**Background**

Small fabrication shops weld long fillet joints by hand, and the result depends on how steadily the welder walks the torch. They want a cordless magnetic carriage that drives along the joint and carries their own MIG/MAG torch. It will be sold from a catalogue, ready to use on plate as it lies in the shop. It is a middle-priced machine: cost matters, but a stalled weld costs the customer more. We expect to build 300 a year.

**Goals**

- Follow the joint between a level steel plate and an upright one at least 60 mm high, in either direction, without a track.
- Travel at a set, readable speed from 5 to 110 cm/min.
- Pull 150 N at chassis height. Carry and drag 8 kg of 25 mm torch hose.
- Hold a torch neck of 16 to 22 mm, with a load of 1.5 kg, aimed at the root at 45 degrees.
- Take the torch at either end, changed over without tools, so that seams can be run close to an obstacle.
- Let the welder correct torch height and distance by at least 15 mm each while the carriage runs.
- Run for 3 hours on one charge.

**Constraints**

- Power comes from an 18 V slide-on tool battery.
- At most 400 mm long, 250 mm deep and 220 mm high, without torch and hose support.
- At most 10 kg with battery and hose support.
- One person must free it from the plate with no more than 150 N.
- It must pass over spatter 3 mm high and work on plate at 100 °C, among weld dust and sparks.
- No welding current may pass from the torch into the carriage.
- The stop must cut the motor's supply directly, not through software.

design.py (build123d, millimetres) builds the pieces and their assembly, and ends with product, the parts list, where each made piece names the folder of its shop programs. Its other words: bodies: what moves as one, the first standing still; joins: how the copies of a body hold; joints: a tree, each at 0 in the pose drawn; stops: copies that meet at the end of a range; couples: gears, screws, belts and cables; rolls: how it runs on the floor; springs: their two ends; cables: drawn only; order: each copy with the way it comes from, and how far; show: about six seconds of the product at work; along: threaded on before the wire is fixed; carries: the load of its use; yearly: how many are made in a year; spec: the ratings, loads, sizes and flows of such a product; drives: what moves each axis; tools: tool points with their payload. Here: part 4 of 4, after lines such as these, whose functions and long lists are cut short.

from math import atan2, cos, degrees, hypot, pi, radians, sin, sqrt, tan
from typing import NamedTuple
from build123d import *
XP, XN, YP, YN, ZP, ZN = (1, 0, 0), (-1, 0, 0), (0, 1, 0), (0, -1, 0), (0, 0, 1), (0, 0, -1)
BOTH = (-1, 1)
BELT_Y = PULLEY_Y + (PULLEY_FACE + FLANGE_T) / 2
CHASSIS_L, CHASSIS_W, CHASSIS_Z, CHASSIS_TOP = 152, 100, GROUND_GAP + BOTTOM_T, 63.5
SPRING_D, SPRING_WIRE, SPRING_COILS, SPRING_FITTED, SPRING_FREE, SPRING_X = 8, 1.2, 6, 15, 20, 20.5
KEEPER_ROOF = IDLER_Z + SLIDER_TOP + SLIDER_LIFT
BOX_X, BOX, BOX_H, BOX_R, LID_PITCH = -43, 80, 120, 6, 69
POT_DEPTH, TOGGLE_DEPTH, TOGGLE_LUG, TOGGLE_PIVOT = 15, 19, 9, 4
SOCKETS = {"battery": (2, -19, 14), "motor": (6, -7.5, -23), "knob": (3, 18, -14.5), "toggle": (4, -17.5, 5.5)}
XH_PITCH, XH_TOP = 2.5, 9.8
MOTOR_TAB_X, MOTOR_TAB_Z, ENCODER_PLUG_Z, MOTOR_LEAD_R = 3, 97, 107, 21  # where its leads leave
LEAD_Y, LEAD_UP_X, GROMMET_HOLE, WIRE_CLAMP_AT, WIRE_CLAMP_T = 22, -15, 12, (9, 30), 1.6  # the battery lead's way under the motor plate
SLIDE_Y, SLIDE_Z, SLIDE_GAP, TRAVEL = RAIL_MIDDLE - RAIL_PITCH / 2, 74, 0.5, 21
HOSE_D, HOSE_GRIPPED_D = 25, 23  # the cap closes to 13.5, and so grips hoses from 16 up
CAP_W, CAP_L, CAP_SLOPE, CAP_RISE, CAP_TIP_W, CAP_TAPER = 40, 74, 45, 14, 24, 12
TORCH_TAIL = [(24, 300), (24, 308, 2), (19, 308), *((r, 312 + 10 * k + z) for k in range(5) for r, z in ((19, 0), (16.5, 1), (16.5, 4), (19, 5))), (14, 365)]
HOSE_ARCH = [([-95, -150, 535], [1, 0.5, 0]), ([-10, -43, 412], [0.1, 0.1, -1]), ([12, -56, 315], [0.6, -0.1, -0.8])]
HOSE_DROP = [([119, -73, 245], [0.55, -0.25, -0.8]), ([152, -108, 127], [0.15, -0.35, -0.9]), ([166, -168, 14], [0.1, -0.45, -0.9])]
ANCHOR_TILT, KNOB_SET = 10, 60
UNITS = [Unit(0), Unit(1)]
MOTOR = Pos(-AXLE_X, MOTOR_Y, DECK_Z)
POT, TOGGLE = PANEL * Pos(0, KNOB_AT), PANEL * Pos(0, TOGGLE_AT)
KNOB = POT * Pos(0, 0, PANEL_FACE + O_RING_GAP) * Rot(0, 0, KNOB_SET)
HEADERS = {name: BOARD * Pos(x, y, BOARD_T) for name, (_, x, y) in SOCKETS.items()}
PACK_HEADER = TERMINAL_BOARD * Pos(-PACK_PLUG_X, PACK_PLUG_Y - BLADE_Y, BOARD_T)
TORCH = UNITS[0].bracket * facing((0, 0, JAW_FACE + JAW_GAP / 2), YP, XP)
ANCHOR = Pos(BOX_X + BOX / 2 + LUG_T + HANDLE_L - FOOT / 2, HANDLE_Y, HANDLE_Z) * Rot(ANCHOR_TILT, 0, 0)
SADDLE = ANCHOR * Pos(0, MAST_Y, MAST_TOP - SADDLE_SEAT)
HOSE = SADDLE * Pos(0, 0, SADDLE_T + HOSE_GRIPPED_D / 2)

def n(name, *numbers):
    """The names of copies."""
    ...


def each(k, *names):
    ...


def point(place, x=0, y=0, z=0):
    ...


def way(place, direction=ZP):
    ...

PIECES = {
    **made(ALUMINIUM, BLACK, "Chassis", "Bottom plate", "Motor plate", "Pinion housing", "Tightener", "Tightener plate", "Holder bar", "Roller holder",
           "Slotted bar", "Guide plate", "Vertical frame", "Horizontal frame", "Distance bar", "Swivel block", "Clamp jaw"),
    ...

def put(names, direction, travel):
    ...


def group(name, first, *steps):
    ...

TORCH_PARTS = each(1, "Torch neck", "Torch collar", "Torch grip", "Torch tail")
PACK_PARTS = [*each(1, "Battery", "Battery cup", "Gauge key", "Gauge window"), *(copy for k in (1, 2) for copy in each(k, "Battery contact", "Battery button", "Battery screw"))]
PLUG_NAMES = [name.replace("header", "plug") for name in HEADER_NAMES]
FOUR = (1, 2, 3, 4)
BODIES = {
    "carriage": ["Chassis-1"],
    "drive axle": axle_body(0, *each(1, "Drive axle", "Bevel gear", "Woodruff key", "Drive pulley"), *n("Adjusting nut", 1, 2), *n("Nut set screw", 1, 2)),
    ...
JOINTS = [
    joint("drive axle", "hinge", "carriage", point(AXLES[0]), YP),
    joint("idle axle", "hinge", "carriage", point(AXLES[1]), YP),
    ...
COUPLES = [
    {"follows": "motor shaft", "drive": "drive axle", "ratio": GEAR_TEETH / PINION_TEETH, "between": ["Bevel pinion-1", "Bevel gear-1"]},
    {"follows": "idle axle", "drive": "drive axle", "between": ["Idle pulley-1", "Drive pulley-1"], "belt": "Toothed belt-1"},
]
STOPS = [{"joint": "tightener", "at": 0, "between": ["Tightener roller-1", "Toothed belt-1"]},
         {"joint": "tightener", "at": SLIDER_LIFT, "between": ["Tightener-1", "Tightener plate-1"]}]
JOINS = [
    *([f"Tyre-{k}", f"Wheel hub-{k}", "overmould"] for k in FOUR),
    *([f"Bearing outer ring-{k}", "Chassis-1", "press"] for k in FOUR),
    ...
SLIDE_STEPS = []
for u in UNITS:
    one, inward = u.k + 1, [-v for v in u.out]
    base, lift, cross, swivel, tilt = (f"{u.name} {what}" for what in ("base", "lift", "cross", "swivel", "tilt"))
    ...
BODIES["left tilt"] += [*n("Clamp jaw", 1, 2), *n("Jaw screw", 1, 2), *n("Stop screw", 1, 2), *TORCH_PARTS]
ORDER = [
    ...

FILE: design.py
    group("panel", ["Panel plate-1"], put(n("Standoff", *FOUR), YN, 12), put(["Overlay-1"], YN, 10), put(["Display lens-1"], YP, 15),
          put(each(1, "Potentiometer", "Potentiometer shaft"), YP, 25), put(["Potentiometer nut-1"], YN, 20), put(["Knob seal-1"], YN, 20),
          put(["Speed knob-1"], YN, 20), put(["Knob set screw-1"], way(KNOB, XP), 10),
          put(each(1, "Toggle switch", "Toggle lever"), YP, 35), put(["Boot nut-1"], YN, 30),
          put(["@board"], YP, 25), put(n("Toothed washer", *FOUR), YP, 10), put(n("Board screw", *FOUR), YP, 10), put(PLUG_NAMES, YP, 10)),
    put(["@panel"], YN, 30), put(n("Panel screw", *FOUR), YN, 12),
    group("lid", ["Lid-1"], put(["Rating plate-1"], ZP, 10), put(n("Drive rivet", *FOUR), ZP, 10)),
    put(["@lid"], ZP, 15), put(n("Lid screw", *FOUR), ZP, 15),
    *SLIDE_STEPS,
    put(PACK_PARTS, YN, 130),
    group("anchor", ["Anchor saddle-1"], put(n("Eye bolt", 1, 2), way(SADDLE), 20), put(n("Swing pin", 1, 2), way(SADDLE, XP), 35),
          put(["Anchor post-1"], way(ANCHOR, ZN), 10), put(["Saddle screw-1"], way(ANCHOR), 25), put(["Anchor foot-1"], way(ANCHOR, ZN), 35),
          put(["Clamp lever-1"], XP, 30), put(["Clamp lever-2"], way(ANCHOR), 30)),
    put(["@anchor"], XP, 35),
    put(["Torch hose-1"], way(SADDLE), 50), put(["Anchor cap-1"], way(SADDLE), 40), put(n("Knurled nut", 1, 2), way(SADDLE), 35),
    group("torch clamp", ["Clamp jaw-1"], put(["Stop screw-1"], XP, 15), put(TORCH_PARTS, XN, 30), put(["Clamp jaw-2"], XN, 20),
          put(["Stop screw-2"], XN, 15), put(["Jaw screw-1"], XP, 45), put(["Jaw screw-2"], XN, 45)),
    put(["@torch clamp"], way(TORCH), 35),
]


def pin(socket, k, header=None):
    """Where the wire of pin k leaves a plug."""
    return point(header or HEADERS[socket], (k - (SOCKETS[socket][0] - 1) / 2) * XH_PITCH, 0, XH_TOP)


def wire(d, colour, *stations):
    return {"d": d, "finish": f"{colour} plastic", "through": [["carriage", list(at), list(heading)] for at, heading in stations]}


def battery_lead(k, colour):
    """From its plug under the socket, through the wire clamp, and up into the box."""
    start, end = pin("battery", k, PACK_HEADER), pin("battery", k)
    y, under = LEAD_Y + 0.9 * BOTH[k], CHASSIS_TOP - 3
    return wire(1.6, colour, (start, ZN), ((start[0] - 6, (start[1] + y) / 2, under - 5), (-0.9, 0.4, 0)),
                ((WIRE_CLAMP_AT[0] + 5, y, under), XN), ((WIRE_CLAMP_AT[0] - 5, y, under), XN), ((LEAD_UP_X + 6, y, under), XN), ((LEAD_UP_X, y, under + 6), ZP),
                ((LEAD_UP_X - 3, y, end[2] - 12), ZP), ((LEAD_UP_X - 3 - 2 * k, y - 12, end[2]), YN), (end, YN))


def motor_lead(k, d, colour, x, z):
    """To a terminal of the motor or its encoder, in a loop beside the motor, so that the panel comes off before it is unplugged."""
    start, end = pin("motor", k), point(MOTOR, x, -MOTOR_LEAD_R, z)
    lane, low = BOX_X - 24 - 1.8 * k, start[2] + 4.5 - 1.8 * k
    return wire(d, colour, (start, YP), ((BOX_X - 11, -12, low), XN), ((lane, 1, low + 2), YP), ((lane, 12, low + 15), ZP), ((lane, -2, low + 30), YN),
                ((end[0] - 10, -17, end[2] - 8), (0.8, 0, 0.6)), (end, YP))


# Supply and signals
# 18 V: the pack (5.2 Ah), two blades, the 3 A fuse on the terminal board, and the battery lead (AWG 22) to J1.
# Toggle: J4 (AWG 22). The H-bridge gets its supply only through it, so its middle position, the stop, cuts the drive off the pack.
# Motor (1.1 A at its rated torque): H-bridge U2 (3.6 A peak, limited to 1.4 A to spare the gearbox), through J2 and the motor lead (AWG 22).
#   Both bridge inputs come from the controller and are pulled low, so the motor stands while the controller is in reset.
# 5 V, 70 mA: regulator U3 behind the electronic switch Q4, for the controller U1, the three digits, the potentiometer and the encoder.
#   Fitting the pack or moving the toggle closes Q4. The controller opens it after 2.5 idle minutes; the pack then gives under 0.01 mA.
#   Under about 14 V the toggle no longer keeps it closed, so a flat pack is let go too.
# Encoder: J2 (5 V, ground, A, B) to the controller's two interrupt inputs. Potentiometer: J3 to an analogue input.
# The last two cables are the user's torch hose, on either side of the short length that the anchor grips; its strap to the hose lug is left out
CABLES = [
    battery_lead(0, "red"), battery_lead(1, "black"),
    *(motor_lead(k, 1.6, colour, -BOTH[k] * MOTOR_TAB_X, MOTOR_TAB_Z) for k, colour in enumerate(("red", "black"))),
    *(motor_lead(k + 2, 1.1, colour, (1.5 - k) * XH_PITCH, ENCODER_PLUG_Z) for k, colour in enumerate(("brown", "blue", "yellow", "green"))),
    *(wire(1.1, colour, (pin("knob", k), YP), ((BOX_X - 9, -13 + 2 * (k - 1), 133), XP), (point(POT, (k - 1) * XH_PITCH, 0, -POT_DEPTH), YN))
      for k, colour in enumerate(("red", "white", "black"))),
    *(wire(1.6, colour, (pin("toggle", k), YP), ((pin("toggle", k)[0], -9, 138), ZN), ((BOX_X + (1 - k) * TOGGLE_LUG + 4, -9, 118 + 2 * k), (-0.5, 0, -0.85)),
           (point(TOGGLE, (1 - k) * TOGGLE_LUG, 0, -TOGGLE_DEPTH), YN)) for k, colour in enumerate(("yellow", "red", "green"))),
    {"d": HOSE_D, "finish": "#6c6c62 rubber", "through": [["left tilt", point(TORCH, z=TORCH_TAIL[-1][1]), way(TORCH)], *(["carriage", *station] for station in HOSE_ARCH),
                                                          ["carriage", point(HOSE, -CAP_W / 2), way(HOSE, XP)]]},
    {"d": HOSE_D, "finish": "#6c6c62 rubber", "through": [["carriage", point(HOSE, CAP_W / 2), way(HOSE, XP)], *(["carriage", *station] for station in HOSE_DROP)]},
]

product = {
    "name": "Cordless magnetic fillet-welding carriage",
    "yearly": 300,
    "pieces": PIECES,
    "bodies": BODIES,
    "joins": JOINS,
    "joints": JOINTS,
    "stops": STOPS,
    "couples": COUPLES,
    "springs": [{"copy": f"Tightener spring-{k + 1}", "from": ["tightener", [s * SPRING_X, BELT_Y, KEEPER_ROOF - SPRING_FITTED]],
                 "to": ["carriage", [s * SPRING_X, BELT_Y, KEEPER_ROOF]]} for k, s in enumerate(BOTH)],
    "rolls": {"along": list(XP), "wheels": [["drive axle", "Tyre-1"], ["drive axle", "Tyre-2"], ["idle axle", "Tyre-3"], ["idle axle", "Tyre-4"]], "driven_by": "drive axle"},
    # 3.5 N m x 32 / 17 x 0.97, less 0.5 for belt, tightener and seals, is 5.9 N m: 180 N of pull after rolling losses. 35 degrees a second is 110 cm/min.
    # The base magnets add about 390 N to the weight of 89 N, so the tyres slip above 285 N (friction 0.6). The wall magnets pull about 70 N.
    # The rated pull is for a load at the chassis. At the anchor the carriage stays down under 68 N of drag; 8 kg of cable drag 48 to 55 N.
    # It comes off the plate by tilting: 120 N on the handle, along the seam, lifts one axle, and the magnets' pull then falls away.
    "drives": [{"joint": "drive axle", "by": ["Gearmotor-1", "Gearmotor shaft-1"], "rated": 5.9, "peak": 8.6, "speed": 35, "brake": False}],
    "tools": [{"on": "Clamp jaw-1", "at": point(TORCH), "payload_kg": 1.5}],  # a torch and its share of the hose
    "cables": CABLES,
    "order": ORDER,
    "carries": [{"on": ["Anchor saddle-1"], "newtons": 80}],  # 8 kg of cable
    "show": [
        {"move": {"left lift handwheel": 360 * 12, "left cross handwheel": -360 * 12, "right lift handwheel": 360 * 15, "right cross handwheel": 360 * 6,
                  "left tilt": 10, "right tilt": 18, "left swivel": -10, "right swivel": -25, "left base": -5, "right base": -10}, "seconds": 1.2},
        {"move": {"left lift handwheel": 0, "left cross handwheel": 0, "left tilt": 0, "left swivel": 0, "left base": 0, "speed knob": KNOB_SET + 150}, "seconds": 1.2},
        {"move": {"toggle": 15}, "seconds": 0.3},
        {"move": {"drive axle": 140, "tightener roller": -170, "left roller": 280, "right roller": 280}, "seconds": 4, "steady": True},
        {"move": {"toggle": 0}, "seconds": 0.3},
    ],
    "spec": {
        "grams": 8880,
        "volts": 18, "watts": 25,
        "work": [{"drive": f"{u.name} {stage} handwheel", "by": "finger", "out": f"{u.name} {stage}", "travel": TRAVEL, "newtons": 30} for u in UNITS for stage in ("lift", "cross")],
        "loads": [{"joint": "drive axle", "newton_metres": 4.5}, {"on": "Handle-1", "newtons": 480, "way": list(ZP)}],  # rated pull; lifting it straight off its magnets
    },
}
